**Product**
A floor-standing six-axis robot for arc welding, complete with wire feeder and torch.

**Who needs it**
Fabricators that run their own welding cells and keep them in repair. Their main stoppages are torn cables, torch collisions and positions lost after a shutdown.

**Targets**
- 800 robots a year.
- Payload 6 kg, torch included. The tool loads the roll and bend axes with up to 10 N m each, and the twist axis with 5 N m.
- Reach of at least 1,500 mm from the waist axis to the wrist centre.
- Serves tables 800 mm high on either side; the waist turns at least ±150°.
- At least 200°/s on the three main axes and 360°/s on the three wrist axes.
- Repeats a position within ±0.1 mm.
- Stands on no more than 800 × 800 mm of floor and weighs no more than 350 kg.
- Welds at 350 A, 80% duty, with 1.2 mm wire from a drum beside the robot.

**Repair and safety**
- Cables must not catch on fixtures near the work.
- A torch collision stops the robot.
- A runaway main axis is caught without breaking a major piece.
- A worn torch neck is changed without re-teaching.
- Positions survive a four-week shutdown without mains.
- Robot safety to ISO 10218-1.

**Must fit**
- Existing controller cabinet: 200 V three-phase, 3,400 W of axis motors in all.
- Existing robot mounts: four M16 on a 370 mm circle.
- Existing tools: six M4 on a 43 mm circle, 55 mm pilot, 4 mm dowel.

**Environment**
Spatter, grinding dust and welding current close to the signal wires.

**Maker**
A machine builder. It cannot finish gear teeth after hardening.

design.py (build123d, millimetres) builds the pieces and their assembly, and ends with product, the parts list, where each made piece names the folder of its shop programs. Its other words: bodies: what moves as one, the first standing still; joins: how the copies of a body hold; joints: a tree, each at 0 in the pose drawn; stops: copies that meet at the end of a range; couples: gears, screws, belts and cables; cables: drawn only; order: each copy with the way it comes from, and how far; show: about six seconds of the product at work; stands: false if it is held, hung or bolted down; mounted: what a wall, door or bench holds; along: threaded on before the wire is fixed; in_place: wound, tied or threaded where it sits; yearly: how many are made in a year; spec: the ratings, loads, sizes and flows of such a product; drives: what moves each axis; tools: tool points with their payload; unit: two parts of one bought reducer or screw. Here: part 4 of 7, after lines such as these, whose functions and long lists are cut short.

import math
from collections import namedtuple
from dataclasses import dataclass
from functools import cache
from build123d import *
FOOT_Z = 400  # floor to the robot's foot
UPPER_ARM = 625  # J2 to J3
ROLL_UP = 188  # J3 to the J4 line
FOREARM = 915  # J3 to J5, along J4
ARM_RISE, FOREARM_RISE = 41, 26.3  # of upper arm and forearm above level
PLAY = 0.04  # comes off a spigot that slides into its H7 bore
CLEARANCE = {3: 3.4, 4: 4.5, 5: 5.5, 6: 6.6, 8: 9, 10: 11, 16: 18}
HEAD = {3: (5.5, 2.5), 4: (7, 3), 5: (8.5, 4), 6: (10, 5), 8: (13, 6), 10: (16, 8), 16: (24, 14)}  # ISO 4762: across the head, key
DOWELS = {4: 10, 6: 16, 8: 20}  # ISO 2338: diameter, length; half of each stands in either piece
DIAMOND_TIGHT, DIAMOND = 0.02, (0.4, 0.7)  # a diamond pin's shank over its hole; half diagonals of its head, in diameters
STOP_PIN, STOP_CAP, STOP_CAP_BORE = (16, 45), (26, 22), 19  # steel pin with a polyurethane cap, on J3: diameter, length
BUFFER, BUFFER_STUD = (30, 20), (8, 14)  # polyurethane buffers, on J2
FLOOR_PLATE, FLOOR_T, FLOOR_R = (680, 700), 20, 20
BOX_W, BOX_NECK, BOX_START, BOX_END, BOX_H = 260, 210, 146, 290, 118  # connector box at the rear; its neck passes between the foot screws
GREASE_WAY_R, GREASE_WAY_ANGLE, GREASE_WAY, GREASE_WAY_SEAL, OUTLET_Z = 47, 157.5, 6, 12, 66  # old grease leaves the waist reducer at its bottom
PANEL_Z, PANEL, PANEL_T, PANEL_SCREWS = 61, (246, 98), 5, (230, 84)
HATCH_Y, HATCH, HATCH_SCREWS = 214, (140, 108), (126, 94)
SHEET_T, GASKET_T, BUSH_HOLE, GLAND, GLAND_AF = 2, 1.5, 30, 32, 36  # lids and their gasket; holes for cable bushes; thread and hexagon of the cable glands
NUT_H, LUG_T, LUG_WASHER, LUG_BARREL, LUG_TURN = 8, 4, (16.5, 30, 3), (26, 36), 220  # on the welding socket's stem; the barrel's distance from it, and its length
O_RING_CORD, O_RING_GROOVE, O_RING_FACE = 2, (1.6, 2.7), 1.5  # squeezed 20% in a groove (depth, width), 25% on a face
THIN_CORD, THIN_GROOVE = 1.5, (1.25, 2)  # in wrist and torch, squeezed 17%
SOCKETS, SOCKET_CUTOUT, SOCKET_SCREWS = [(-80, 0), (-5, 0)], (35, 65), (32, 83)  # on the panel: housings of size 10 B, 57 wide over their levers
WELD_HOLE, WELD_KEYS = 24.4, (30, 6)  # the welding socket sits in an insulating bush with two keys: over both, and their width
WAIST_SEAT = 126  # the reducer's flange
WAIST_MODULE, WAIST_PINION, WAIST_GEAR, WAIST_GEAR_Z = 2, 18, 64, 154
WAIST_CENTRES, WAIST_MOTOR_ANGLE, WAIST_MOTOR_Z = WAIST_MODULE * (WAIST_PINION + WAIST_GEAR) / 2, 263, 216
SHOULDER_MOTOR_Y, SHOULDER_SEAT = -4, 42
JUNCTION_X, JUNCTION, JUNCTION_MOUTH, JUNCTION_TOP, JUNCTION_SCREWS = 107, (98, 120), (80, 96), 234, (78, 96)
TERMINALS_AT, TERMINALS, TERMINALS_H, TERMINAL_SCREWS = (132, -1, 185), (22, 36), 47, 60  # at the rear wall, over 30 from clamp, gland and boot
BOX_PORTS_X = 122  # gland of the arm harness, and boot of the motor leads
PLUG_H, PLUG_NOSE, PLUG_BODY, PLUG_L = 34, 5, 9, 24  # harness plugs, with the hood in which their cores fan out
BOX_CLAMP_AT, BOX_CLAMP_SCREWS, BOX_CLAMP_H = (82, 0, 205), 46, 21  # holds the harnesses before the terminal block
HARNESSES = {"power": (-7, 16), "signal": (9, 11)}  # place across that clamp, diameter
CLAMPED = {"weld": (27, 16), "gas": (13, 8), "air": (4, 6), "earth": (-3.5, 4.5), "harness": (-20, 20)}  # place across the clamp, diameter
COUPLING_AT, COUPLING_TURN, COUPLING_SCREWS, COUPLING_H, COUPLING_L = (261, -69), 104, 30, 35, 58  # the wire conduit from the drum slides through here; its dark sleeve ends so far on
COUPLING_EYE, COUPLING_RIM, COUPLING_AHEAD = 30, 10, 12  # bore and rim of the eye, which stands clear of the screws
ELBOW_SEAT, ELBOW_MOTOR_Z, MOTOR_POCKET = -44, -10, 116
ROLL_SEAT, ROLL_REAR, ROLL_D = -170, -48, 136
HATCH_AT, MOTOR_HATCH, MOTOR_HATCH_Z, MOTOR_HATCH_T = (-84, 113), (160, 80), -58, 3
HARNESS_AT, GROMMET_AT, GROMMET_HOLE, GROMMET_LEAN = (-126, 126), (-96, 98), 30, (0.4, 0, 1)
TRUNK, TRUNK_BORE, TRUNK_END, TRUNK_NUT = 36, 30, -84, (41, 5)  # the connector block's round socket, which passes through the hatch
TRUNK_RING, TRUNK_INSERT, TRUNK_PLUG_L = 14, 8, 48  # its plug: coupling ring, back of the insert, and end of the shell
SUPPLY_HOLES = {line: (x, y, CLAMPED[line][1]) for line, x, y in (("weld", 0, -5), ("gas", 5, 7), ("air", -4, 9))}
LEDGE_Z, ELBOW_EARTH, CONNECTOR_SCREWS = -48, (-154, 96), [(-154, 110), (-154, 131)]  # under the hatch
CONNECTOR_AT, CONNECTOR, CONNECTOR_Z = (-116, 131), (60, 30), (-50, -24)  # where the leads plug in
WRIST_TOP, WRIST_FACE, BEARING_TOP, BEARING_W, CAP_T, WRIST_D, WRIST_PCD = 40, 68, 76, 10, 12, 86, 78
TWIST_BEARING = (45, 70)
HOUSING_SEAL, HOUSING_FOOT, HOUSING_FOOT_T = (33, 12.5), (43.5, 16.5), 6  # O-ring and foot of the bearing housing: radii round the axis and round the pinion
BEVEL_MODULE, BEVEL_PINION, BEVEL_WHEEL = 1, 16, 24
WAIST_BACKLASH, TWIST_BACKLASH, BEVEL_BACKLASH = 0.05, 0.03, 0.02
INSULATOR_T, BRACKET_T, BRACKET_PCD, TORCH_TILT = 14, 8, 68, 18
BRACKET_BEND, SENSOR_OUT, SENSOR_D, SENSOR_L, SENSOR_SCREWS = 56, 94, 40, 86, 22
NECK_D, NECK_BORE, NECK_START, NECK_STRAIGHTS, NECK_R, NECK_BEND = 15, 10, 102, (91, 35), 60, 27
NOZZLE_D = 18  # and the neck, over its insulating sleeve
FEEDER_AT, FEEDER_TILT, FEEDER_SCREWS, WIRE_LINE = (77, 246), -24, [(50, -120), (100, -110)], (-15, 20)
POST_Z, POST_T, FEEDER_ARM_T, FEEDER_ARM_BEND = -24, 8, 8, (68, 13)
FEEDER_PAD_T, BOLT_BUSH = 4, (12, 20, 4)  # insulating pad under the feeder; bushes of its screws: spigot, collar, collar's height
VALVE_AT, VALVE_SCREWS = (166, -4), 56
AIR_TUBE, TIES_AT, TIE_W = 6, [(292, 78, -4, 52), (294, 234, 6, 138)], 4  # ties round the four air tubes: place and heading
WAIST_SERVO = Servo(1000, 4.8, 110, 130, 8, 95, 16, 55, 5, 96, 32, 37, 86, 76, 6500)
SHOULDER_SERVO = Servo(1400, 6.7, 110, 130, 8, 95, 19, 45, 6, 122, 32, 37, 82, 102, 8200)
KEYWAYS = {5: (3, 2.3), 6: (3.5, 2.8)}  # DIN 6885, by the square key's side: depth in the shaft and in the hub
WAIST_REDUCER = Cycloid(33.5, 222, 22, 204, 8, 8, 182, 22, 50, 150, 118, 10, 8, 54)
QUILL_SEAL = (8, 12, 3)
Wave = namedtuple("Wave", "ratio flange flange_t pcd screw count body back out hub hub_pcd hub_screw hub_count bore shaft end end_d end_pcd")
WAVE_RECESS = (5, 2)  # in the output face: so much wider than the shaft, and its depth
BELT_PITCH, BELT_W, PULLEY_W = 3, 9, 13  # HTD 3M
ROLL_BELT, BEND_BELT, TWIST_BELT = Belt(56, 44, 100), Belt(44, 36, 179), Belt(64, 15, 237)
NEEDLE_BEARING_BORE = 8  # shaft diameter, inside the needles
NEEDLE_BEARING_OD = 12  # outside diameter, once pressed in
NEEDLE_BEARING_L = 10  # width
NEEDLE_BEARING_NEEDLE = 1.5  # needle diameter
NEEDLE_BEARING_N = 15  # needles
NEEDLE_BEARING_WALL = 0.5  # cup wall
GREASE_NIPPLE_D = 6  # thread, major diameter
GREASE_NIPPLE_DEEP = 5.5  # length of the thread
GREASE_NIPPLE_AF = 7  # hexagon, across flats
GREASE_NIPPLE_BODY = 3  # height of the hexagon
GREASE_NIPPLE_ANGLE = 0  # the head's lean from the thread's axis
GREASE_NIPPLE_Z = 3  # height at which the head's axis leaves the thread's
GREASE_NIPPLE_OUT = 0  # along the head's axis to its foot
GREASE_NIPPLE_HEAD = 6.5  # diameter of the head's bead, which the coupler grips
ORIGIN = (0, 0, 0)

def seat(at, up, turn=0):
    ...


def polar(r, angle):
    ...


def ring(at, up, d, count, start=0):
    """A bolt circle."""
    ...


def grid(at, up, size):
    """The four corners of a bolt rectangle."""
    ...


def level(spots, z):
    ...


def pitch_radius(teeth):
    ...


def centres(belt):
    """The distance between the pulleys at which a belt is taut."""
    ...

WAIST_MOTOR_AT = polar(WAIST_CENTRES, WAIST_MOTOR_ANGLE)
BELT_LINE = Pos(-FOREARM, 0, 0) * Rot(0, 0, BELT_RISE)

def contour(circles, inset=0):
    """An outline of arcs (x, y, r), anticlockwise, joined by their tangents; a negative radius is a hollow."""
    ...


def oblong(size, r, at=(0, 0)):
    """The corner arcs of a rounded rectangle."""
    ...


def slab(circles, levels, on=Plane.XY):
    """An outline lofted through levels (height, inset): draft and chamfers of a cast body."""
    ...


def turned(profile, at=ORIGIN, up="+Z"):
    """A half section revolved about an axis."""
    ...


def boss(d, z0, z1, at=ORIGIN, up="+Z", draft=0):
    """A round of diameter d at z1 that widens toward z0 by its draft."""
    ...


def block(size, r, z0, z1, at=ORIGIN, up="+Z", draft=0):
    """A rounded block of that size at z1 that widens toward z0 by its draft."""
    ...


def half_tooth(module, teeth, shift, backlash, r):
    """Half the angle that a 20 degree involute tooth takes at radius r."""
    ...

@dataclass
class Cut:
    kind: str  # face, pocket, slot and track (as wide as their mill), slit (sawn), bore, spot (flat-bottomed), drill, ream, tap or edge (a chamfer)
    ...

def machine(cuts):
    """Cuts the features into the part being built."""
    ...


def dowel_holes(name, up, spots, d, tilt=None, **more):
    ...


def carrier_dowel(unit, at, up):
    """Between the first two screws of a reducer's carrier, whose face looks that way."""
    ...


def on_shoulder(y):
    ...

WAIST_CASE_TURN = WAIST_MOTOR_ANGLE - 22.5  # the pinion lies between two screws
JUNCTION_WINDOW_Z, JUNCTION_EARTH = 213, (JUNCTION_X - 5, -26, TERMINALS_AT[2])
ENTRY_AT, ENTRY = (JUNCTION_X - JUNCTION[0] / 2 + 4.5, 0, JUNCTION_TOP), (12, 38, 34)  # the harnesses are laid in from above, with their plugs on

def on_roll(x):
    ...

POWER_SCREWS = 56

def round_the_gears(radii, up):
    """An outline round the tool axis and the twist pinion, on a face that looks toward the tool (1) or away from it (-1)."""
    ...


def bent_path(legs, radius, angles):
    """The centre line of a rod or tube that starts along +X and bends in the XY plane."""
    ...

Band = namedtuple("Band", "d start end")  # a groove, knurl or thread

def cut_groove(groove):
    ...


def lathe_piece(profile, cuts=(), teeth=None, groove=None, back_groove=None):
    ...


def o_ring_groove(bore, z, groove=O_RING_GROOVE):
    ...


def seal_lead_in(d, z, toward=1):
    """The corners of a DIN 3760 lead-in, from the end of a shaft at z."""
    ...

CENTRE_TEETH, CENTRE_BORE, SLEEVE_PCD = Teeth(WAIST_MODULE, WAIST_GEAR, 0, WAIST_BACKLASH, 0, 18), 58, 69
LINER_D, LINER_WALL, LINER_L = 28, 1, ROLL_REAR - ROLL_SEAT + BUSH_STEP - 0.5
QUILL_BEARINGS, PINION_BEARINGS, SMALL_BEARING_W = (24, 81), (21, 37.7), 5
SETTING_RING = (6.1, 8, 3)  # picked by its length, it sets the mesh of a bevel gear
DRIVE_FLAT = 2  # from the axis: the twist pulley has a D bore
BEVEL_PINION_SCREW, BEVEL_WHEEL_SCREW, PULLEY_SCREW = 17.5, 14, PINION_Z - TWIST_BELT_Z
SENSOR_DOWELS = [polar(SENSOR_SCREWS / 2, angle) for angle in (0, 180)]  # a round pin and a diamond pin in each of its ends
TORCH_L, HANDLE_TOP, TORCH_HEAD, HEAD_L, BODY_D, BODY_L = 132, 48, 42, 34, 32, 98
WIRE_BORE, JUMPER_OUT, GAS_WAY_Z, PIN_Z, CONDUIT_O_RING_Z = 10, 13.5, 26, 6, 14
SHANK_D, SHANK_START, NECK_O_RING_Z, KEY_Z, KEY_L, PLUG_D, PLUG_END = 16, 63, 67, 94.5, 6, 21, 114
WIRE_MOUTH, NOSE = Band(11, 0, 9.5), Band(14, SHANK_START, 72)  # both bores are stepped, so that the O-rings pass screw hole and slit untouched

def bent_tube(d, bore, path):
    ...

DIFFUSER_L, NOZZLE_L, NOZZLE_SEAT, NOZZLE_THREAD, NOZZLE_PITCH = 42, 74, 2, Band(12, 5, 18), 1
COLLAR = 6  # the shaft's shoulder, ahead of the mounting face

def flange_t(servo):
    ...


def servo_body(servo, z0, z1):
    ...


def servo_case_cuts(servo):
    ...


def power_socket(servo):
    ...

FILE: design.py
def add_power_socket(servo):
    """Keyed, for power, earth and brake; from J3 on it is angled, and takes its plug from the side."""
    add(block((30, 26) if servo.square > 60 else (14, 14), 4, -14, 0, power_socket(servo), "-Y"))


def encoder_socket(servo):
    return (0, -servo.square / 2, -servo.stator - servo.brake - servo.cap / 2)


def make_servo_case(servo):
    journal, gap, t = servo.shaft + 4.1, servo.square / 2 + 1, flange_t(servo)
    with BuildPart() as case:
        add(servo_body(servo, -servo.stator, -t))
        add(block((servo.square, servo.square), t - 1, -t, 0))
        add(turned([(0, 0), (servo.spigot - PLAY, 0), (servo.spigot - PLAY, 3, 0.5), (0, 3)]))
        if servo.socket < servo.stator:
            add_power_socket(servo)
        if servo is WAIST_SERVO:  # grooves between the ribs at its corners
            with BuildSketch(Plane.XY.offset(-t - 14)):
                with PolarLocations(servo.square / 2, 4, 45):
                    with GridLocations(0, 9, 1, 3):
                        Circle(2)
            extrude(amount=t + 14 - servo.stator, mode=Mode.SUBTRACT)
        if servo is SHOULDER_SERVO:
            add(block((66, 36), 3, -16, 4, (0, servo.square / 2, -t - 14), "+Y"))  # pad of the rating plate
        add(turned([(0, 3), (journal, 3), (journal, -t), (gap, -t), (gap, 6 - servo.stator), (journal, 6 - servo.stator), (journal, -servo.stator), (0, -servo.stator)]), mode=Mode.SUBTRACT)
        machine(servo_case_cuts(servo))
    return case.part


def end_screw(servo):
    return 6 if servo.shaft > 16 else 5


def servo_rotor_cuts(servo):
    return [Cut("tap", "shaft end", "+Z", [(0, 0, servo.shaft_l)], end_screw(servo), 16)] if servo.key else []


def make_servo_rotor(servo):
    shaft, journal, magnets, t, tail = servo.shaft - 0.02, servo.shaft + 4, servo.square / 2, flange_t(servo) + 0.3, -servo.stator - servo.brake - 4
    with BuildPart() as rotor:
        add(turned([(0, servo.shaft_l), (shaft, servo.shaft_l, 0.5), (shaft, COLLAR * bool(servo.key) or 2), (journal, COLLAR * bool(servo.key) or 2), (journal, -t), (magnets, -t), (magnets, 6.3 - servo.stator),
                    (journal, 6.3 - servo.stator), (journal, -servo.stator - 2), (magnets, -servo.stator - 2), (magnets, -servo.stator - 5), (journal, -servo.stator - 5),  # brake disc
                    (journal, tail + 1), (servo.cap_d / 2, tail + 1), (servo.cap_d / 2, tail), (0, tail)]))  # code disc
        if servo.key:  # DIN 6885 key
            with BuildSketch(Plane.YZ.offset(servo.shaft / 2 - KEYWAYS[servo.key][0])):
                with Locations((0, (servo.shaft_l + COLLAR) / 2)):
                    SlotOverall(servo.shaft_l - COLLAR - 6, servo.key - 0.02, rotation=90)
            extrude(amount=servo.key)
        else:  # flat for the pulley's set screw
            with Locations((servo.shaft / 2 - 0.5, 0, 8)):
                Box(2, servo.shaft, servo.shaft_l, align=(Align.MIN, Align.CENTER, Align.MIN), mode=Mode.SUBTRACT)
        machine(servo_rotor_cuts(servo))
    return rotor.part


def make_servo_brake(servo):
    top, end = -servo.stator, -servo.stator - servo.brake
    with BuildPart() as brake:
        add(servo_body(servo, end, top))
        if servo.socket > servo.stator:
            add_power_socket(servo)
        if servo.square > 100:
            add([seat(spot, "-Z") * make_screw(4, 8) for spot in ring((0, 0, end), "-Z", servo.square - 10, 4, 45)])  # heads of the tie screws
        add(turned([(0, top), (servo.square / 2 + 2, top), (servo.square / 2 + 2, top - 5.4), (servo.shaft + 6, top - 5.4), (servo.shaft + 6, end), (0, end)]), mode=Mode.SUBTRACT)
    return brake.part


def make_servo_encoder(servo):
    top, d = -servo.stator - servo.brake, servo.cap_d
    end = top - servo.cap
    with BuildPart() as cap:
        add(turned([(d - 6, top), (d + 6, top), (d + 6, top - 3), (d, top - 4), (d - 2, end), (0, end), (0, top - 7), (d - 6, top - 7)]))
        fillet(cap.edges().sort_by(Axis.Z)[0], d / 12)
        add(block((servo.cap - 4, servo.cap - 6), 2, (d - servo.square) / 2 - 3, 0, encoder_socket(servo), "-Y"))  # keyed socket
    return cap.part


# ======== Bought: reducers, with the output toward +Z from the flange's seat


def rollers(d, rows, gap=0):
    """The tracks of a main bearing, as corners of a half section."""
    return [corner for z in rows for corner in ((d + gap, z - 3), (d + gap + 6, z), (d + gap, z + 3))]


def flange_cuts(unit):
    return [Cut("drill", "flange", "+Z", ring((0, 0, unit.flange_t), "+Z", unit.pcd, unit.count), CLEARANCE[unit.screw], unit.flange_t, through=True)]


def output_cuts(unit):
    return [Cut("tap", "output", "+Z", ring((0, 0, unit.out), "+Z", unit.hub_pcd, unit.hub_count), unit.hub_screw, 1.5 * unit.hub_screw if isinstance(unit, Wave) else 2 * unit.hub_screw + 1)]


O_RING_Z = -8


def make_cycloid_case(unit):
    body, top = unit.body - PLAY, unit.out - 7
    return lathe_piece([(unit.hub + 0.2, -unit.back), (body, -unit.back, 1), (body, 0), (unit.flange, 0), (unit.flange, unit.flange_t), (body, unit.flange_t), (body, top, 1),
                        (unit.hub + 0.2, top), *rollers(unit.hub, (0, top - 7), 0.2)[::-1]], flange_cuts(unit), groove=o_ring_groove(unit.body, O_RING_Z))


def make_cycloid_carrier(unit):
    hub = unit.hub - PLAY
    bore = [(unit.bore, 11), (80.2, 11), *rollers(80, (-10, 4), 0.2)[::-1], (80.2, 2 - unit.back)] if unit is WAIST_REDUCER else [(unit.bore, 2 - unit.back)]
    # The grease's way past the cycloid discs is one plain hole
    grease_way = [Cut("drill", "grease way", "+Z", [(*polar(GREASE_WAY_R, -GREASE_WAY_ANGLE), unit.out)], GREASE_WAY, unit.out + unit.back, through=True)] * (unit is WAIST_REDUCER)
    return lathe_piece([(hub, 2 - unit.back), *rollers(hub, (0, unit.out - 14)), (hub, unit.out, 0.8), (unit.bore, unit.out, 1), *bore],
                       [*output_cuts(unit), *grease_way, dowel_holes("dowel", "+Z", [carrier_dowel(unit, (0, 0, unit.out), "+Z")], 8)])


SLEEVE_END = WAIST_SEAT - WAIST_GEAR_Z
SLEEVE_CUTS = [Cut("tap", "centre gear", "-Z", ring((0, 0, SLEEVE_END), "-Z", SLEEVE_PCD, 6), 5, 12)]


def make_waist_input_sleeve():
    return lathe_piece([(WAIST_REDUCER.bore, SLEEVE_END - 4), (CENTRE_BORE - PLAY, SLEEVE_END - 4, 0.5), (CENTRE_BORE - PLAY, SLEEVE_END), (80, SLEEVE_END), *rollers(80, (-10, 4)), (80, 10.8), (WAIST_REDUCER.bore, 10.8)], SLEEVE_CUTS)


INPUT_GEAR_L = 25  # beyond the motor's shaft


def make_input_gear(unit, servo):
    """It is screwed to its motor on the bench, and enters the seal from the dry side, lead-in first."""
    hub, end = unit.bore - 2, servo.shaft_l + INPUT_GEAR_L
    with BuildPart() as gear:
        add(turned([(servo.shaft, COLLAR, 0.5), (hub, COLLAR, 0.5), *seal_lead_in(hub, servo.shaft_l + 6, -1), (hub - 7, servo.shaft_l + 6), (hub - 7, end, 1), (CLEARANCE[end_screw(servo)], end),
                    (CLEARANCE[end_screw(servo)], servo.shaft_l + 1), (servo.shaft, servo.shaft_l + 1)]))
        Box(servo.shaft / 2 + KEYWAYS[servo.key][1], servo.key, servo.shaft_l, align=(Align.MIN, Align.CENTER, Align.MIN), mode=Mode.SUBTRACT)
    return gear.part


def make_wave_housing(unit):
    body, top = unit.body - PLAY, unit.out - 1
    return lathe_piece([(unit.shaft + 0.2, -unit.back), (body, -unit.back, 0.8), (body, 0), (unit.flange, 0), (unit.flange, unit.flange_t), (body, unit.flange_t), (body, top, 0.8),
                        (unit.hub + 0.2, top), *rollers(unit.hub, (9,), 0.2)[::-1], (unit.hub + 0.2, 2), (unit.shaft + 0.2, 2)], flange_cuts(unit))


def make_wave_output(unit):
    hub, recess, floor = unit.hub - PLAY, unit.shaft + WAVE_RECESS[0], unit.out - WAVE_RECESS[1]
    return lathe_piece([(unit.shaft + 0.9, 2.3), (hub, 2.3), *rollers(hub, (9,)), (hub, unit.out, 0.5), (recess, unit.out, 0.3), (recess, floor), (unit.shaft + 0.9, floor)], output_cuts(unit))


def wave_input_cuts(unit):
    return [Cut("tap", "pulley", "-Z", ring((0, 0, -unit.end), "-Z", unit.end_pcd, 6), 3, unit.end - unit.back - 0.4, through=True)]


def make_wave_input(unit):
    return lathe_piece([(unit.bore, -unit.end), (unit.end_d - PLAY, -unit.end, 0.3), (unit.end_d - PLAY, -unit.back - 0.4), (unit.shaft, -unit.back - 0.4), (unit.shaft, unit.out + 1, 0.5), (unit.bore, unit.out + 1, 0.5)], wave_input_cuts(unit))


# ======== Bought: belts, pulleys and bevel gears

BELT_LAND, BELT_BACK, PULLEY_HUB_L = 0.38, 0.8, 7  # inside and outside the pitch line


def pulley(teeth, bore, cuts=(), hub=0):
    """A flanged pulley about its middle plane, with a groove on +X; bore is a half section that is taken out."""
    d, half = 2 * (pitch_radius(teeth) - BELT_LAND), PULLEY_W / 2
    boss_end = [(hub, half), (hub, half + PULLEY_HUB_L), (0, half + PULLEY_HUB_L)] if hub else [(0, half)]
    with BuildPart() as wheel:
        add(turned([(0, -half), (d + 4, -half), (d + 4, 1.2 - half), (d, 1.2 - half), (d, half - 1.2), (d + 4, half - 1.2), (d + 4, half), *boss_end]))
        add(turned(bore), mode=Mode.SUBTRACT)
        machine(cuts)
        with BuildSketch():
            with PolarLocations(d / 2, teeth):
                Polygon((0.1, 1.1), (-1.3, 0.6), (-1.3, -0.6), (0.1, -1.1), align=None)
        extrude(amount=half - 1.2, both=True, mode=Mode.SUBTRACT)
    return wheel.part


def pulley_bolts(unit):
    return ring((0, 0, -1.5), "-Z", unit.end_pcd, 6)


def make_reducer_pulley(belt, unit):
    half = PULLEY_W / 2
    bore = [(0, -half), (unit.end_d + 1, -half), (unit.end_d + 1, -1.5), (unit.bore + 1, -1.5), (unit.bore + 1, half - 1), (unit.end_d, half - 1), (unit.end_d, half), (0, half)]
    return pulley(belt.driven, bore, [Cut("drill", "screws", "-Z", pulley_bolts(unit), CLEARANCE[3], half + 0.5, through=True)])


HUB_SCREW_AT = (PULLEY_W + PULLEY_HUB_L) / 2


def motor_pulley_cuts(servo):
    return [Cut("tap", "set screw", "+X", [(servo.shaft / 2 + 5, 0, HUB_SCREW_AT)], 4, 5.7, through=True)]


def make_motor_pulley(belt, servo):
    return pulley(belt.driver, [(0, -20), (servo.shaft, -20), (servo.shaft, 20), (0, 20)], motor_pulley_cuts(servo), servo.shaft + 10)


TWIST_PULLEY_CUTS = [Cut("spot", "way for the key", "+X", [(35, 0, 0)], 4.5, 25), Cut("tap", "set screw", "+X", [(10, 0, 0)], 4, 8, through=True)]


def make_twist_pulley():
    with BuildPart() as wheel:
        add(pulley(TWIST_BELT.driven, [(0, -20), (2, -20), (2, 20), (0, 20)], TWIST_PULLEY_CUTS))
        with BuildSketch():
            Circle(3.015)
            with Locations((DRIVE_FLAT + 0.01, 0)):
                Rectangle(2, 6, align=(Align.MIN, Align.CENTER), mode=Mode.SUBTRACT)
        extrude(amount=PULLEY_W, both=True, mode=Mode.SUBTRACT)
    return wheel.part


def belt_run(belt):
    """The slant of the straight runs, in radians, and their length."""
    slant = math.asin((pitch_radius(belt.driven) - pitch_radius(belt.driver)) / centres(belt))
    return slant, centres(belt) * math.cos(slant)


def pulley_turns(belt):
    """The angles at which the driven pulley's and the motor pulley's grooves take the belt's teeth."""
    slant, run = belt_run(belt)
    return 90 - math.degrees(slant), 90 - math.degrees(slant - run % BELT_PITCH / pitch_radius(belt.driver))

def make_belt(belt):
    """Round the driven pulley at the origin and the motor's on +X."""
    big, small, apart = pitch_radius(belt.driven), pitch_radius(belt.driver), centres(belt)
    slant, run = belt_run(belt)
    wrap = small * (math.pi - 2 * slant)

    def point(s, h):
        if s < 0 or s >= 2 * run + wrap:
            return polar(big + h, math.degrees(math.pi / 2 - slant - (s if s < 0 else s - belt.teeth * BELT_PITCH) / big))
        if run <= s < run + wrap:
            x, y = polar(small + h, math.degrees(math.pi / 2 - slant - (s - run) / small))
            return apart + x, y
        side, s = (1, s) if s < run else (-1, 2 * run + wrap - s)
        return (big + h) * math.sin(slant) + s * math.cos(slant), side * ((big + h) * math.cos(slant) - s * math.sin(slant))

    tooth = [(-0.9, 0.02), (-0.4, -1.1), (0.4, -1.1), (0.9, 0.02)]  # straight flanks
    inside = Wire.make_polygon([point(k * BELT_PITCH + u, h - BELT_LAND) for k in range(belt.teeth) for u, h in tooth])
    with BuildPart() as loop:
        extrude(Pos(0, 0, -BELT_W / 2) * Face(contour([(0, 0, big + BELT_BACK), (apart, 0, small + BELT_BACK)]).wire(), [inside]), BELT_W, dir=(0, 0, 1), clean=False)
    return loop.part


def bevel_gear(teeth, mate, bore, hub, length, cuts):
    """A straight bevel gear whose pitch cone has its apex at the origin and opens along +Z; on +X the wheel has a tooth, the pinion a gap."""
    cone, r, m = math.atan2(teeth, mate), BEVEL_MODULE * teeth / 2, BEVEL_MODULE
    heel, back_r, toe = BEVEL_MODULE * mate / 2, r / math.cos(cone), 0.72

    def corner(h, side=0):
        """A point of a gap's flank on the back cone, h above the pitch cone."""
        out = r + h * math.cos(cone)
        half_gap = 180 / teeth - half_tooth(m, 2 * back_r / m, 0, BEVEL_BACKLASH, back_r + h) * (back_r + h) / out
        return Vector(out, out * math.tan(math.radians(side * half_gap)), heel - h * math.sin(cone))

    heights = [-1.25 * m, -0.4 * m, 0.3 * m, 1.05 * m]
    outline = [corner(h, 1) for h in heights] + [corner(h, -1) for h in heights[::-1]]
    gap = Solid.make_loft([Wire.make_polygon([p * share for p in outline]) for share in (0.6, 1.04)], ruled=True)
    tip, rim = corner(0.9 * m), corner(-2 * m)
    with BuildPart() as gear:
        add(turned([(bore, tip.Z * toe), (2 * tip.X * toe, tip.Z * toe), (2 * tip.X, tip.Z), (2 * rim.X, rim.Z), (2 * rim.X, rim.Z + 0.5), (hub, rim.Z + 0.5), (hub, length), (bore, length)] if teeth < mate else
                   [(bore, rim.Z * toe), (2 * rim.X * toe, rim.Z * toe), (2 * tip.X * toe, tip.Z * toe), (2 * tip.X, tip.Z), (2 * rim.X, rim.Z), (hub, rim.Z), (hub, length), (bore, length)]))
        add([Rot(0, 0, 360 * (k + 0.5 * (teeth > mate)) / teeth) * gap for k in range(teeth)], mode=Mode.SUBTRACT)
        machine(cuts)
    return gear.part


BEVEL_PINION_CUTS = [Cut("tap", "set screw", "+X", [(6, 0, BEVEL_PINION_SCREW)], 3, 4.5, through=True)]
BEVEL_WHEEL_CUTS = [Cut("tap", "set screw", "+X", [(7, 0, BEVEL_WHEEL_SCREW)], 3, 5.5, through=True)]


def make_bevel_pinion():
    return bevel_gear(BEVEL_PINION, BEVEL_WHEEL, 6.03, 12, QUILL_BEARINGS[0] - SETTING_RING[2], BEVEL_PINION_CUTS)


def make_bevel_wheel():
    return bevel_gear(BEVEL_WHEEL, BEVEL_PINION, 6.03, 14, PINION_BEARINGS[0] - SETTING_RING[2], BEVEL_WHEEL_CUTS)


# ======== Bought: bearings, seals and fasteners


def make_ring(bore, outside, width):
    return turned([(bore, 0), (outside, 0), (outside, width), (bore, width)])


def make_roller_inner_ring():
    d = sum(TWIST_BEARING) / 2
    return turned([(TWIST_BEARING[0], 0, 0.5), (d, 0), *rollers(d, (BEARING_W / 2,)), (d, BEARING_W), (TWIST_BEARING[0], BEARING_W, 0.5)])


def make_roller_outer_ring():
    d = sum(TWIST_BEARING) / 2
    return turned([(TWIST_BEARING[1], 0, 0.5), (d + 0.2, 0), *rollers(d, (BEARING_W / 2,), 0.2), (d + 0.2, BEARING_W), (TWIST_BEARING[1], BEARING_W, 0.5)])


def make_needle_bearing_cup():
    with BuildPart() as cup:
        Cylinder(NEEDLE_BEARING_OD / 2, NEEDLE_BEARING_L)
        fillet(cup.edges().filter_by(GeomType.CIRCLE), 0.8 * NEEDLE_BEARING_WALL)  # drawn and rolled over
        Cylinder(NEEDLE_BEARING_OD / 2 - NEEDLE_BEARING_WALL, NEEDLE_BEARING_L - 2 * NEEDLE_BEARING_WALL, mode=Mode.SUBTRACT)
        Cylinder(NEEDLE_BEARING_BORE / 2 + 0.2 * NEEDLE_BEARING_NEEDLE, NEEDLE_BEARING_L, mode=Mode.SUBTRACT)  # the lips keep the cage in
    return Pos(0, 0, NEEDLE_BEARING_L / 2) * cup.part


def make_needle_bearing_needles():
    middle, room = (NEEDLE_BEARING_BORE + NEEDLE_BEARING_NEEDLE) / 2, NEEDLE_BEARING_L - 2 * NEEDLE_BEARING_WALL
    with BuildPart() as needles:
        Cylinder(middle + 0.25 * NEEDLE_BEARING_NEEDLE, room - 0.2)  # the cage
        Cylinder(middle - 0.2 * NEEDLE_BEARING_NEEDLE, room, mode=Mode.SUBTRACT)
        with PolarLocations(middle, NEEDLE_BEARING_N):
            Cylinder(NEEDLE_BEARING_NEEDLE / 2 - 0.01, room - 0.4 * NEEDLE_BEARING_NEEDLE - 0.6)
    return Pos(0, 0, NEEDLE_BEARING_L / 2) * needles.part


def make_lip_seal(shaft, outside, width):
    """The lip points to +Z, toward the grease. As sold, lip and rim are tighter than their seats; drawn as fitted"""
    return turned([(shaft + 3, 0), (outside, 0, 0.5), (outside, width, 0.5), (outside - 3, width), (outside - 3, 2), (shaft + 4.5, 2), (shaft + 4.5, width - 0.5), (shaft + 3, width - 0.5), (shaft, width - 2), (shaft + 3, 2)])


def make_quill_seal():
    """A narrow seal, drawn like the others."""
    shaft, outside, width = QUILL_SEAL
    return turned([(shaft + 1, 0), (outside, 0, 0.3), (outside, width), (outside - 1.2, width), (outside - 1.2, 1), (shaft + 1.8, 1), (shaft + 1.2, width - 0.2), (shaft, width - 0.6), (shaft + 1, 1)])


def make_housing_o_ring():
    path = contour(round_the_gears(HOUSING_SEAL, 1)).wire()
    with BuildPart() as o_ring:
        with BuildSketch(Plane(path @ 0, z_dir=path % 0)):
            Circle(THIN_CORD / 2)
        sweep(path=path)
    return o_ring.part


def make_o_ring(outside, cord=O_RING_CORD):
    with BuildPart() as o_ring:
        Torus((outside - cord) / 2, cord / 2)
    return o_ring.part


def hexagon(across, z0, z1, mode=Mode.ADD):
    with BuildSketch(Plane.XY.offset(z0)) as section:
        RegularPolygon(across / 2, 6, major_radius=False)
    extrude(section.sketch, z1 - z0, mode=mode)


@cache
def make_screw(d, length):
    head, key = HEAD[d]
    with BuildPart() as screw:
        add(turned([(0, -length), (d, -length, min(0.12 * d, 0.6)), (d, 0), (head, 0), (head, d, 0.1 * d), (0, d)]))
        hexagon(key, 0.45 * d, d, Mode.SUBTRACT)
    return screw.part


def make_floor_screw():
    """ISO 10642, M4 x 12."""
    with BuildPart() as screw:
        add(turned([(0, -12), (4, -12, 0.4), (4, -2.48), (8.96, 0), (0, 0)]))
        hexagon(2.5, -1.8, 0, Mode.SUBTRACT)
    return screw.part


def make_set_screw(d, length):
    with BuildPart() as screw:
        add(turned([(0, -length), (d, -length, 0.12 * d), (d, 0), (0, 0)]))
        hexagon(d / 2, -0.39 * length, 0, Mode.SUBTRACT)
    return screw.part


def make_dowel(d, length):
    return turned([(0, 0), (d, 0, d / 10), (d, length, d / 10), (0, length)])


def make_diamond_pin(d):
    """Its shank is p6. Its head is relieved along X, where the hole may lie 0.08 off each way, so that it only clocks the joint."""
    length, shank, head = DOWELS[d], d + DIAMOND_TIGHT, d - PLAY
    along, across = (share * d for share in DIAMOND)
    with BuildPart() as pin:
        add(turned([(0, 0), (shank, 0, d / 10), (shank, length / 2), (head, length / 2), (head, length, d / 10), (0, length)]))
        with BuildSketch(Plane.XY.offset(length / 2)):
            Circle(d)
            Polygon((along, 0), (0, across), (-along, 0), (0, -across), align=None, mode=Mode.SUBTRACT)
        extrude(amount=length / 2, mode=Mode.SUBTRACT)
    return pin.part


def make_stop_cap(pin, cap):
    bore = pin[0] - 0.4
    return turned([(bore, 0, 0.5), (cap[0], 0), (*cap, 1.5), (0, cap[1]), (0, STOP_CAP_BORE), (bore, STOP_CAP_BORE)])


def make_buffer():
    stud, length = BUFFER_STUD
    return turned([(0, -length), (stud, -length, 0.8), (stud, 0), (BUFFER[0], 0), (*BUFFER, 2), (0, BUFFER[1])])


def make_floor_anchor():
    with BuildPart() as anchor:
        add(turned([(0, -FLOOR_T), (15.6, -FLOOR_T), (15.6, 0), (26, 0), (26, 2.5), (12, 2.5), (12, 28, 1), (0, 28)]))
        hexagon(19, 2.5, 13)
    return anchor.part


def make_grease_nipple():
    lean = math.radians(GREASE_NIPPLE_ANGLE)
    along = (math.sin(lean), 0, math.cos(lean))
    with BuildPart() as nipple:
        Cylinder(GREASE_NIPPLE_D / 2, GREASE_NIPPLE_DEEP, align=(Align.CENTER, Align.CENTER, Align.MAX))
        chamfer(nipple.edges().group_by(Axis.Z)[0], 0.6)
        with BuildSketch():
            RegularPolygon(GREASE_NIPPLE_AF / 2, 6, major_radius=False, rotation=30)  # a flat faces +x
        extrude(amount=GREASE_NIPPLE_BODY)
        with BuildSketch(Plane(origin=(0, 0, GREASE_NIPPLE_Z), x_dir=(along[2], 0, -along[0]), z_dir=(0, -1, 0))):  # half the head
            f = GREASE_NIPPLE_OUT
            Polygon((0, 0), (3, 0), (3, f), (2.45, f + 1.4), (2.45, f + 2.8), (GREASE_NIPPLE_HEAD / 2, f + 3.8), (GREASE_NIPPLE_HEAD / 2, f + 4.9), (1.6, f + 7.5), (0, f + 7.5), align=None)
        revolve(axis=Axis((0, 0, GREASE_NIPPLE_Z), along))
        with Locations(Plane(origin=(0, 0, GREASE_NIPPLE_Z), x_dir=(along[2], 0, -along[0]), z_dir=along).offset(GREASE_NIPPLE_OUT + 7.5)):
            Cylinder(1, 1, mode=Mode.SUBTRACT)
            with Locations((0, 0, -0.9)):
                Sphere(0.9)  # the ball that closes it
        with Locations((0, 0, -GREASE_NIPPLE_DEEP)):
            Cylinder(1.25, GREASE_NIPPLE_DEEP + GREASE_NIPPLE_Z, align=(Align.CENTER, Align.CENTER, Align.MIN), mode=Mode.SUBTRACT)
    return nipple.part


# ======== Bought: sockets, fittings and welding equipment

UNION_IN, UNION_OUT, LUG_L = 14, 30, 17
SHROUD_D, SHROUD_T, WELD_IN = 36, 4, 40  # 4 mm of insulation lie between the welding socket and the panel, on both faces and in the hole


def make_union(body, bore, stem=UNION_IN):
    """A bulkhead fitting with an M16 stem."""
    with BuildPart() as union:
        hexagon(24, 0, 6)
        add(turned([(0, -stem), (16, -stem, 0.6), (16, 6), (body, 6), (body, UNION_OUT, 1.5), (0, UNION_OUT)]))
        add(boss(bore, -stem if bore < 10 else 8, UNION_OUT), mode=Mode.SUBTRACT)
    return union.part


def make_socket_shroud():
    spigot, top = WELD_HOLE - 0.4, SHROUD_T + UNION_OUT + 3
    with BuildPart() as shroud:
        add(turned([(16.2, -PANEL_T - 2), (spigot, -PANEL_T - 2, 0.5), (spigot, 0), (SHROUD_D, 0), (SHROUD_D - 2, top, 1), (16.2, top)]))
        with BuildSketch():
            RectangleRounded(*WELD_KEYS, 1)
            Circle(spigot / 2 - 1, mode=Mode.SUBTRACT)
        extrude(amount=0.5 - PANEL_T)
        hexagon(24.3, SHROUD_T, top, Mode.SUBTRACT)
    return shroud.part


def make_socket_washer():
    return turned([(WELD_HOLE, 0), (SHROUD_D, 0), (SHROUD_D, SHROUD_T, 0.5), (16.2, SHROUD_T), (16.2, 2.3), (WELD_HOLE, 2.3)])


def make_welding_lug():
    out, length = LUG_BARREL
    with BuildPart() as lug:
        add(slab([(0, 0, 14), (out, 0, 9)], [(0, 0), (LUG_T, 0)]))
        add(boss(17, LUG_T, length, (out, 0, 0)))
        Hole(8.5)
    return lug.part


def make_nut(thread, across, height):
    with BuildPart() as nut:
        hexagon(across, 0, height)
        Hole(thread / 2)
    return nut.part


GLAND_IN, GLAND_OUT = 8, 31


def make_cable_gland():
    with BuildPart() as gland:
        hexagon(GLAND_AF, 0, 7.4)
        hexagon(GLAND_AF, 13, 25)
        add(turned([(0, -GLAND_IN), (GLAND, -GLAND_IN, 0.6), (GLAND, 25), (GLAND_AF - 1, 25), (GLAND_AF - 1, GLAND_OUT, 4), (0, GLAND_OUT)]))
        Hole(CLAMPED["harness"][1] / 2)
    return gland.part


SOCKET_FLANGE, SOCKET_IN = 4, 16


def make_panel_socket():
    with BuildPart() as socket:
        add(block((43, 93), 4, 0, SOCKET_FLANGE))
        add(block((43, 73), 5, SOCKET_FLANGE, 26))
        add(block((33, 63), 3, -SOCKET_IN, 0))
        add(block((34, 64), 3, 12, 26), mode=Mode.SUBTRACT)
        add(block((6, 8), 1, 12, 24, (15, 12, 0)))  # coding key
        for x, y, _ in grid(ORIGIN, "+Z", (49, 40)):
            add(block((8, 22), 2, 10, 34, (x, y, 0)))  # arms of the locking levers
        machine([Cut("drill", "screws", "+Z", grid((0, 0, SOCKET_FLANGE), "+Z", SOCKET_SCREWS), CLEARANCE[4], SOCKET_FLANGE, through=True)])
    return socket.part


# Plugs of the terminal block: seat on it, width, the harness's diameter and its place at the hood's end
Plug = namedtuple("Plug", "seat width d tail")
PLUG_UP = JUNCTION_WINDOW_Z - TERMINALS_AT[2]
PLUGS = {line: Plug(seat((-TERMINALS[0] / 2, y - TERMINALS_AT[1], PLUG_UP), "-X"), d + 2, d, (0, JUNCTION_WINDOW_Z - BOX_CLAMP_AT[2] - d / 2)) for line, (y, d) in HARNESSES.items()}
PLUGS["arm"] = Plug(seat((2, TERMINALS[1] / 2, PLUG_UP), "+Y"), 18, CLAMPED["harness"][1], (BOX_PORTS_X - TERMINALS_AT[0] - 2, 0))


def plug_nose(plug):
    """One corner is rounder, as a key."""
    size = (plug.width - 4, PLUG_H - 4)
    return slab([oblong(size, 4)[0], *oblong(size, 1)[1:]], [(-PLUG_NOSE, 0), (0, 0)])


def make_harness_plug(plug):
    with BuildPart() as body:
        with BuildSketch(Plane.XY.offset(PLUG_BODY)):
            RectangleRounded(plug.width, PLUG_H, 2)
        with BuildSketch(Plane.XY.offset(PLUG_L)):
            with Locations(plug.tail):
                RectangleRounded(plug.d + 1, plug.d + 1, plug.d / 2 - 1)
        loft()
        add(block((plug.width, PLUG_H), 2, 0, PLUG_BODY))
        add(plug_nose(plug))
    return body.part


def make_terminals():
    with BuildPart() as terminals:
        add(block((TERMINALS[0] - 6, TERMINAL_SCREWS + 11), 6, 0, 4))
        add(block(TERMINALS, 2, 0, TERMINALS_H))
        add([plug.seat * plug_nose(plug) for plug in PLUGS.values()], mode=Mode.SUBTRACT)
        machine([Cut("drill", "screws", "+Z", ring((0, 0, 4), "+Z", TERMINAL_SCREWS, 2, 90), CLEARANCE[5], 4, through=True)])
    return terminals.part


BUSH_IN, BUSH_OUT = 8, 2
BUSH_MIDDLE = (BUSH_OUT - BUSH_IN) / 2


def lead_holes(holes, z, lean):
    """Through the rubber part being built, as its lines lie in it."""
    for x, y, d in holes:
        with Locations(Plane((x, y, z), z_dir=lean)):
            Cylinder(d / 2, 40, mode=Mode.SUBTRACT)


def make_bush(holes=(), d=BUSH_HOLE, lean=(0, 0, 1)):
    barbs = [corner for k in range(3) for z in [2.5 * k - BUSH_IN] for corner in ((d - 0.4, z), (d + 0.8, z + 2), (d - 0.4, z + 2))]
    with BuildPart() as bush:
        add(turned([(0, -BUSH_IN), *barbs, (d - 0.4, 0), (d + 3, 0), (d + 3, BUSH_OUT, 0.8), (0, BUSH_OUT)]))
        lead_holes(holes, BUSH_MIDDLE, lean)
    return bush.part


MOTOR_LEADS = [(-6, 6, 8), (6, 6, 6), (-6, -6, 9), (6, -6, 6)]  # in their boot: across, up, diameter


def make_lead_boot():
    with BuildPart() as boot:
        add(make_bush())
        add(boss(BUSH_HOLE - 1, 2, 14, draft=5))
        for x, y, d in MOTOR_LEADS:
            with Locations((x, y)):
                Hole(d / 2)
    return boot.part


def make_harness_entry():
    thickness, width, height = ENTRY
    with BuildPart() as entry:
        add(block((thickness + 6, width + 8), 1, -height, 0))
        with Locations(*[(0, side * (width / 2 + 4), 0) for side in (-1, 1)]):
            Box(thickness, 8, 2 * height, mode=Mode.SUBTRACT)  # grooves for the box's wall
        for y, d in HARNESSES.values():
            add(boss(d, -thickness, thickness, (0, y, BOX_CLAMP_AT[2] + d / 2 - JUNCTION_TOP), "+X"), mode=Mode.SUBTRACT)
    return entry.part


def make_connector_block():
    with BuildPart() as connector:
        add(block(CONNECTOR, 3, *CONNECTOR_Z, (*CONNECTOR_AT, 0)))
        add(block((16, 32), 4, LEDGE_Z - 4, LEDGE_Z, (-151, 120.5, 0)))  # foot
        add(block((TRUNK + 4, TRUNK + 4), 3, *CONNECTOR_Z, (*HARNESS_AT, 0)))
        add(turned([(0, CONNECTOR_Z[0]), (TRUNK + 6, CONNECTOR_Z[0]), (TRUNK + 6, MOTOR_HATCH_Z), (TRUNK, MOTOR_HATCH_Z), (TRUNK, TRUNK_END, 0.8), (TRUNK_BORE, TRUNK_END, 0.5),
                    (TRUNK_BORE, TRUNK_END + TRUNK_RING), (0, TRUNK_END + TRUNK_RING)], (*HARNESS_AT, 0)))  # collar and round socket
        add(block((3, 4), 0.5, TRUNK_END + 1, TRUNK_END + TRUNK_RING, (HARNESS_AT[0] + TRUNK_BORE / 2, HARNESS_AT[1], 0)))  # key
        machine([Cut("drill", "screws", "-Z", level(CONNECTOR_SCREWS, LEDGE_Z - 4), CLEARANCE[4], 4, through=True)])
    return connector.part


def make_elbow_plug():
    """It plugs in from outside the hatch; the cores fan out in its shell, over 32 mm behind the gland."""
    with BuildPart() as plug:
        add(turned([(0, 2 - TRUNK_RING), (TRUNK_BORE - 0.2, 2 - TRUNK_RING, 0.6), (TRUNK_BORE - 0.2, 0), (TRUNK, 0), (TRUNK, -TRUNK_RING), (TRUNK + 8, -TRUNK_RING, 1), (TRUNK + 8, TRUNK_INSERT, 1),
                    (TRUNK + 3, TRUNK_INSERT), (TRUNK + 3, TRUNK_PLUG_L, 0.5), (GLAND, TRUNK_PLUG_L), (GLAND, TRUNK_INSERT), (0, TRUNK_INSERT)]))
        add(block((3.4, 4.2), 0.5, -TRUNK_RING, 0, (TRUNK_BORE / 2, 0, 0)), mode=Mode.SUBTRACT)  # keyway
    return plug.part


def make_conduit_coupling():
    """A round-rimmed eye in which the conduit swings and slides as the elbow turns. All plastic, since the wire in it is at welding voltage."""
    with BuildPart() as coupling:
        add(block((16, COUPLING_SCREWS + 12), 6, 0, 6))
        add(block((COUPLING_AHEAD + 12, 14), 3, 0, COUPLING_H - COUPLING_EYE / 2 - 4, (COUPLING_AHEAD / 2, 0, 0)))
        with Locations(seat((COUPLING_AHEAD, 0, COUPLING_H), "+X")):
            Torus((COUPLING_EYE + COUPLING_RIM) / 2, COUPLING_RIM / 2)
        machine([Cut("drill", "screws", "+Z", ring((0, 0, 6), "+Z", COUPLING_SCREWS, 2, 90), CLEARANCE[5], 6, through=True)])
    return coupling.part


def make_earth_lug():
    with BuildPart() as lug:
        add(slab([(0, 0, 5), (12, 0, 2)], [(0, 0), (1, 0)]))
        add(boss(5, 9, LUG_L, (0, 0, 2.9), "+X"))
        Hole(2.65)
    return lug.part


def make_conduit_clip():
    with BuildPart() as clip:
        add(block((36, 16), 7, -11, 11, (0, -10, 0), "+X"))
        add(boss(10, -11, 11, up="+X"), mode=Mode.SUBTRACT)
    return clip.part


def make_cable_tie():
    with BuildPart() as tie:
        add(block((2 * AIR_TUBE + 2.4, 2 * AIR_TUBE + 2.4), AIR_TUBE / 2 + 1.2, -TIE_W / 2, TIE_W / 2, up="+X"))
        add(block((5, 5), 1, -3, 3, (0, -AIR_TUBE - 3, 0), "+X"))  # lock
        add(block((2 * AIR_TUBE, 2 * AIR_TUBE), AIR_TUBE / 2, -TIE_W, TIE_W, up="+X"), mode=Mode.SUBTRACT)
    return tie.part


def make_grommet():
    lip, waist, t = GROMMET_HOLE + 5, GROMMET_HOLE + 0.4, MOTOR_HATCH_T  # the hole squeezes its slits shut
    with BuildPart() as grommet:
        add(turned([(0, -2.5), (lip, -2.5, 1), (lip, 0), (waist, 0), (waist, t), (lip, t), (lip, t + 2.5, 1), (0, t + 2.5)]))
        lead_holes(SUPPLY_HOLES.values(), t / 2, GROMMET_LEAN)
    return grommet.part


def make_bolt_bush():
    """Its spigot reaches through the post into the pad."""
    spigot, collar, height = BOLT_BUSH
    end = -POST_T - FEEDER_PAD_T + 1
    return turned([(8.3, end), (spigot, end, 0.4), (spigot, 0), (collar, 0), (collar, height, 0.4), (8.3, height)])


def make_power_junction():
    """Takes welding current and gas into the torch cable; the motor leads pass under its terminal."""
    with BuildPart() as junction:
        add(block((30, POWER_SCREWS + 14), 8, 0, 6))
        add(turned([(0, 6), (44, 6), (44, 46, 6), (0, 46)]))
        add(block((24, 30), 6, 0, 44, (-2, 0, 32), "+X"))
        add(boss(LINER_D - 2 * LINER_WALL, 0, 20), mode=Mode.SUBTRACT)
        add(block((13, 26), 4, 20, 48, (-7, 0, 0)), mode=Mode.SUBTRACT)
        machine([Cut("drill", "screws", "+Z", ring((0, 0, 6), "+Z", POWER_SCREWS, 2, 90), CLEARANCE[5], 6, through=True)])
    return junction.part


FEEDER_BACK, FEEDER_FRONT = POST_Z + POST_T, 56
FEEDER_OUTLINE = [(0, -46, 7), (14, -68, 8), (104, -60, 8), (160, -41, 8), (161, -2, 7), (130, 10, 6), (0, 2, 7)]
FEED_ROLLS = [(x, WIRE_LINE[0] + side * 10.6) for x in (50, 100) for side in (-1, 1)]
PRESSURE_CYLINDERS, GUARD_SCREWS = level([(-6, 28), (116, 24)], 22), [(8, -24), (152, -22)]
COVER_BOSSES, TERMINAL_WASHER = [(26, -50), (80, -50), (130, -44)], (10.2, 40, 2)
CYLINDER_PORTS = (30, 18)  # head end, rod end
OUTLET_AT, INLET_AT, TERMINAL_AT, FEED_MOTOR_AT = (-7, *WIRE_LINE), (170, *WIRE_LINE), (36, -95, 30), (84, -96, 30)
FEEDER_CUTS = [Cut("tap", "mounting", "-Z", level(FEEDER_SCREWS, FEEDER_BACK), 8, 16), Cut("tap", "cylinders", "+Y", PRESSURE_CYLINDERS, 6, 11),
               Cut("tap", "outlet", "-X", [OUTLET_AT], 10, 15), Cut("tap", "inlet", "+X", [INLET_AT], 10, 15), Cut("tap", "terminal", "+Z", [TERMINAL_AT], 10, 15), Cut("tap", "cover", "+Z", level(GUARD_SCREWS, FEEDER_FRONT), 4, 9)]
FITTING_L = 12  # of the threaded stems


def make_wire_feeder():
    with BuildPart() as case:
        add(slab(FEEDER_OUTLINE, [(FEEDER_BACK, 0), (FEEDER_FRONT, 0)]))
        add(slab([(35, -93, 22), (44, -130, 12), (112, -108, 14), (110, -56, 10), (24, -56, 10)], [(FEEDER_BACK, 0), (26, 0), (30, 4)]))  # gearbox
        add(slab([(-22, 14, 4), (30, 6, 4), (30, 24, 4), (-22, 24, 4)], [(4, 0), (40, 0)]))  # pressure arms
        add(slab([(56, 6, 4), (128, 6, 4), (126, 20, 4), (58, 20, 4)], [(4, 0), (40, 0)]))
        add(block((16, 34), 3, 0, 36, (-6, -66, 0)))  # socket for motor and encoder
        add(turned([(0, 0), (50, 0), (50, 34, 2), (40, 34), (40, 46, 3), (0, 46)], FEED_MOTOR_AT))  # motor and encoder
        add(boss(24, -8, 0, INLET_AT, "+X"))
        add(block((110, 44), 10, 10, FEEDER_FRONT, (75, WIRE_LINE[0], 0)), mode=Mode.SUBTRACT)
        add(boss(4, -10, 172, (0, *WIRE_LINE), "+X"), mode=Mode.SUBTRACT)
        for x, y in FEED_ROLLS:
            add(turned([(0, 0), (8, 0), (8, 1), (20, 1), (20, 9), (19, 10), (20, 11), (20, 18, 1), (0, 18)], (x, y, 10)))  # grooved feed roll
        machine(FEEDER_CUTS)
    return case.part


def make_feeder_cover():
    with BuildPart() as cover:
        add(slab(FEEDER_OUTLINE, [(0, 0), (3, 0), (6, 3)]))
        add(slab([(28, -52, 6), (92, -50, 6), (92, -16, 6), (28, -14, 6)], [(6, 0), (9, 3)]))
        for at in COVER_BOSSES:
            add(turned([(0, 5), (12, 5), (12, 10.5, 1), (0, 10.5)], (*at, 0)))
        machine([Cut("drill", "screws", "+Z", level(GUARD_SCREWS, 6), CLEARANCE[4], 6, through=True)])
    return cover.part


def make_feeder_terminal():
    with BuildPart() as terminal:
        add(turned([(0, -FITTING_L - TERMINAL_WASHER[2]), (10, -FITTING_L - TERMINAL_WASHER[2], 0.8), (10, 0), (36, 0), (36, 24, 3), (12, 24), (12, 48, 1), (0, 48)]))
        hexagon(22, 24, 36)
    return terminal.part


def make_pressure_cylinder():
    with BuildPart() as cylinder:
        add(turned([(0, -8), (6, -8, 0.5), (6, 0), (9, 0), (9, 14), (24, 14, 1), (24, 22), (20, 22), (20, 26), (24, 26), (24, 34, 2), (0, 34)]))
        for z in CYLINDER_PORTS:
            add(boss(7.5, 0, 20, (0, 0, z), "+X"))
    return cylinder.part


OUTLET_L = 165


def make_feeder_outlet():
    ribs = [corner for k in range(7) for d, z in [(20 - k, 64 + 6 * k)] for corner in ((d, z), (d - 3, z), (d - 3, z + 3), (d - 0.5, z + 3))]  # bend guard
    return turned([(4, -FITTING_L), (10, -FITTING_L, 0.8), (10, 0), (24, 0), (24, 14), (38, 14, 2), (38, 26, 2), (26, 26), (26, 42, 1), (22, 42), *ribs, (13, 106), (11, 106), (11, OUTLET_L), (4, OUTLET_L)])


INLET_PATH = bent_path((12, 32), 60, (-32,))


def make_feeder_inlet():
    with BuildPart() as boot:
        with BuildSketch(Plane.YZ):
            Circle(9)
            Circle(2, mode=Mode.SUBTRACT)
        sweep(path=INLET_PATH)
        add(turned([(4, -FITTING_L), (10, -FITTING_L, 0.8), (10, 0), (4, 0)], up="+X"))
    return boot.part


VALVE_H = 24
VALVE_CUTS = [Cut("tap", "ports", "+X", [(14, y, VALVE_H / 2) for y in (-10, 16)], 6, 7.5)]


def make_valve_block():
    with BuildPart() as valves:
        add(block((28, VALVE_SCREWS + 14), 3, 0, VALVE_H))
        for y in (-17, 0, 17):
            add(block((22, 13), 2, VALVE_H, VALVE_H + 10, (0, y, 0)))  # coils
        machine(VALVE_CUTS)
        machine([Cut("drill", "screws", "+Z", ring((0, 0, VALVE_H), "+Z", VALVE_SCREWS, 2, 90), CLEARANCE[4], VALVE_H, through=True)])
    return valves.part


def make_valve_fitting():
    with BuildPart() as fitting:
        add(turned([(0, -6), (6, -6, 0.5), (6, 5), (17, 5, 1), (17, 26, 1), (0, 26)]))
        hexagon(12, 0, 5)
    return fitting.part


SWIVEL_FLANGE, SWIVEL_OUTLET = 4, (26, -9, 26)

def make_cable_swivel():
    with BuildPart() as swivel:
        add(turned([(0, 0), (80, 0), (80, SWIVEL_FLANGE, 1), (56, SWIVEL_FLANGE), (54, 18), (0, 18)]))
        add(slab(oblong((50, 38), 10, (-8, 0)), [(SWIVEL_FLANGE, 0), (36, 0), (42, 5)]))
        add(boss(20, -SWIVEL_OUTLET[0], 0, SWIVEL_OUTLET, "+X"))
        machine([Cut("drill", "screws", "+Z", ring((0, 0, SWIVEL_FLANGE), "+Z", BRACKET_PCD, 4, 45), CLEARANCE[5], SWIVEL_FLANGE, through=True)])
    return swivel.part


SENSOR_CUTS = [Cut("tap", "mounting", up, ring((0, 0, z), up, SENSOR_SCREWS, 2, 90), 5, 12) for up, z in (("-Z", 0), ("+Z", SENSOR_L))]


def make_shock_sensor():
    bellows = [(SENSOR_D - 8 * (k % 2), 52 + 4 * k) for k in range(7)]
    with BuildPart() as sensor:
        add(turned([(0, 0), (SENSOR_D, 0, 1), *bellows, (SENSOR_D, SENSOR_L, 1), (0, SENSOR_L)]))
        add(block((30, 28), 3, 20, 50, (-30, 0, 0)))  # switch housing
        machine(SENSOR_CUTS + [dowel_holes("dowels", up, level(SENSOR_DOWELS, z), 4) for up, z in (("-Z", 0), ("+Z", SENSOR_L))])
    return sensor.part


NIPPLE_L, BOOT_H, NOZZLE_SPIGOT = 18, 14, Band(16, 7, NOZZLE_THREAD.end)


def make_conduit_nipple():
    """It is pushed in, and a set screw in its waist holds it."""
    stem, collar = WIRE_BORE - PLAY, WIRE_MOUTH.d - PLAY
    with BuildPart() as nipple:
        add(turned([(4.2, -NIPPLE_L), (stem, -NIPPLE_L, 0.5), (stem, 0), (collar, 0), (collar, WIRE_MOUTH.end), (stem, WIRE_MOUTH.end + 1.5), (stem, NIPPLE_L, 0.8), (4.2, NIPPLE_L)]))
        cut_groove(Band(8, PIN_Z - 2.1, PIN_Z + 2.1))
        cut_groove(o_ring_groove(WIRE_BORE, CONDUIT_O_RING_Z, THIN_GROOVE))
    return nipple.part


def make_jumper_nipple():
    """79 mm2 of copper at the root of its thread."""
    with BuildPart() as nipple:
        add(turned([(0, -FITTING_L), (12, -FITTING_L, 0.8), (12, 0), (13.8, 0), (13.8, NIPPLE_L, 0.5), (0, NIPPLE_L)]))
        hexagon(14, 0, 7)
        Hole(2)
    return nipple.part


def make_torch_boot():
    wire, skirt, jumper = WIRE_BORE - 0.3, HANDLE_TOP - 1.2, 13.4  # it is stretched 2.5 to 3% over what it grips
    with BuildPart() as boot:
        add(turned([(wire, -BOOT_H), (HANDLE_TOP + 4, -BOOT_H, 4), (HANDLE_TOP + 4, 12, 1), (skirt, 12), (skirt, 0), (TORCH_HEAD + 2, 0), (TORCH_HEAD + 2, -8), (wire, -8)]))
        with Locations((JUMPER_OUT, 0)):
            Hole(jumper / 2)
    return boot.part


def make_neck_sleeve():
    return bent_tube(NOZZLE_D, NECK_D, bent_path((NECK_STRAIGHTS[0] - PLUG_END + NECK_START, NECK_STRAIGHTS[1] + NOZZLE_SEAT), NECK_R, (NECK_BEND,)))


def make_nozzle_insulator():
    (d, start, end), spigot = NOZZLE_THREAD, NOZZLE_SPIGOT
    return turned([(d + 0.5, NOZZLE_SEAT), (NOZZLE_D, NOZZLE_SEAT), (NOZZLE_D, spigot.start), (spigot.d, spigot.start), (spigot.d, end, 0.5), (d, end), (d, start + 1), (d + 0.5, start + 1)])


def make_nozzle():
    d, start, end = NOZZLE_SPIGOT
    return turned([(d, start), (NOZZLE_D, start, 0.3), (NOZZLE_D, 54), (15, NOZZLE_L), (12, NOZZLE_L), (15, 54), (15, end + 2), (d, end + 2)])


def make_contact_tip():
    return turned([(1.3, -8), (6, -8, 0.5), (6, 0), (8, 0), (8, 22), (5, 32), (1.3, 32)])



BASE = Pos(0, 0, FOOT_Z)
ARM = BASE * Pos(on_shoulder(0)) * Rot(90, 0, 0) * Rot(0, 0, ARM_RISE)
ELBOW = ARM * Pos(UPPER_ARM, 0, 0) * Rot(0, 0, -ARM_RISE - FOREARM_RISE)
FORE = ELBOW * Pos(0, ROLL_UP, 0)
WRIST = FORE * Pos(-FOREARM, 0, 0)
BELTS = FORE * BELT_LINE
TOOL = WRIST * seat(ORIGIN, "-Y")

FLIP = Rot(180, 0, 0)

ON_PANEL = BASE * seat((0, BOX_END, PANEL_Z), "+Y", 180)
ON_HATCH = BASE * Pos(0, HATCH_Y, BOX_H)
ON_BOARD = ON_HATCH * Pos(0, 0, SHEET_T - 8) * FLIP
WAIST_UNIT = BASE * seat((0, 0, WAIST_SEAT), "-Z")
WAIST_CASE = WAIST_UNIT * Rot(0, 0, -WAIST_CASE_TURN)
ON_CENTRE_GEAR = BASE * Pos(0, 0, WAIST_GEAR_Z) * Rot(0, 0, WAIST_MOTOR_ANGLE)
WAIST_MOTOR = BASE * seat((*WAIST_MOTOR_AT, WAIST_MOTOR_Z), "-Z")
WAIST_ROTOR = BASE * seat((*WAIST_MOTOR_AT, WAIST_MOTOR_Z), "-Z", -WAIST_MOTOR_ANGLE - 180 / WAIST_PINION)
SHOULDER_UNIT = BASE * seat(on_shoulder(SHOULDER_SEAT), "+Y")
SHOULDER_MOTOR = BASE * seat(on_shoulder(SHOULDER_MOTOR_Y), "+Y", 180)
ELBOW_UNIT = ELBOW * seat((0, 0, ELBOW_SEAT), "-Z")
ELBOW_MOTOR = ELBOW * seat((0, 0, ELBOW_MOTOR_Z), "-Z", -90)
WAIST_ENCODER, ELBOW_ENCODER = WAIST_MOTOR * Rot(0, 0, 90), ELBOW_MOTOR * Rot(0, 0, -90)
ROLL_UNIT = ELBOW * seat(on_roll(ROLL_SEAT), "-X")
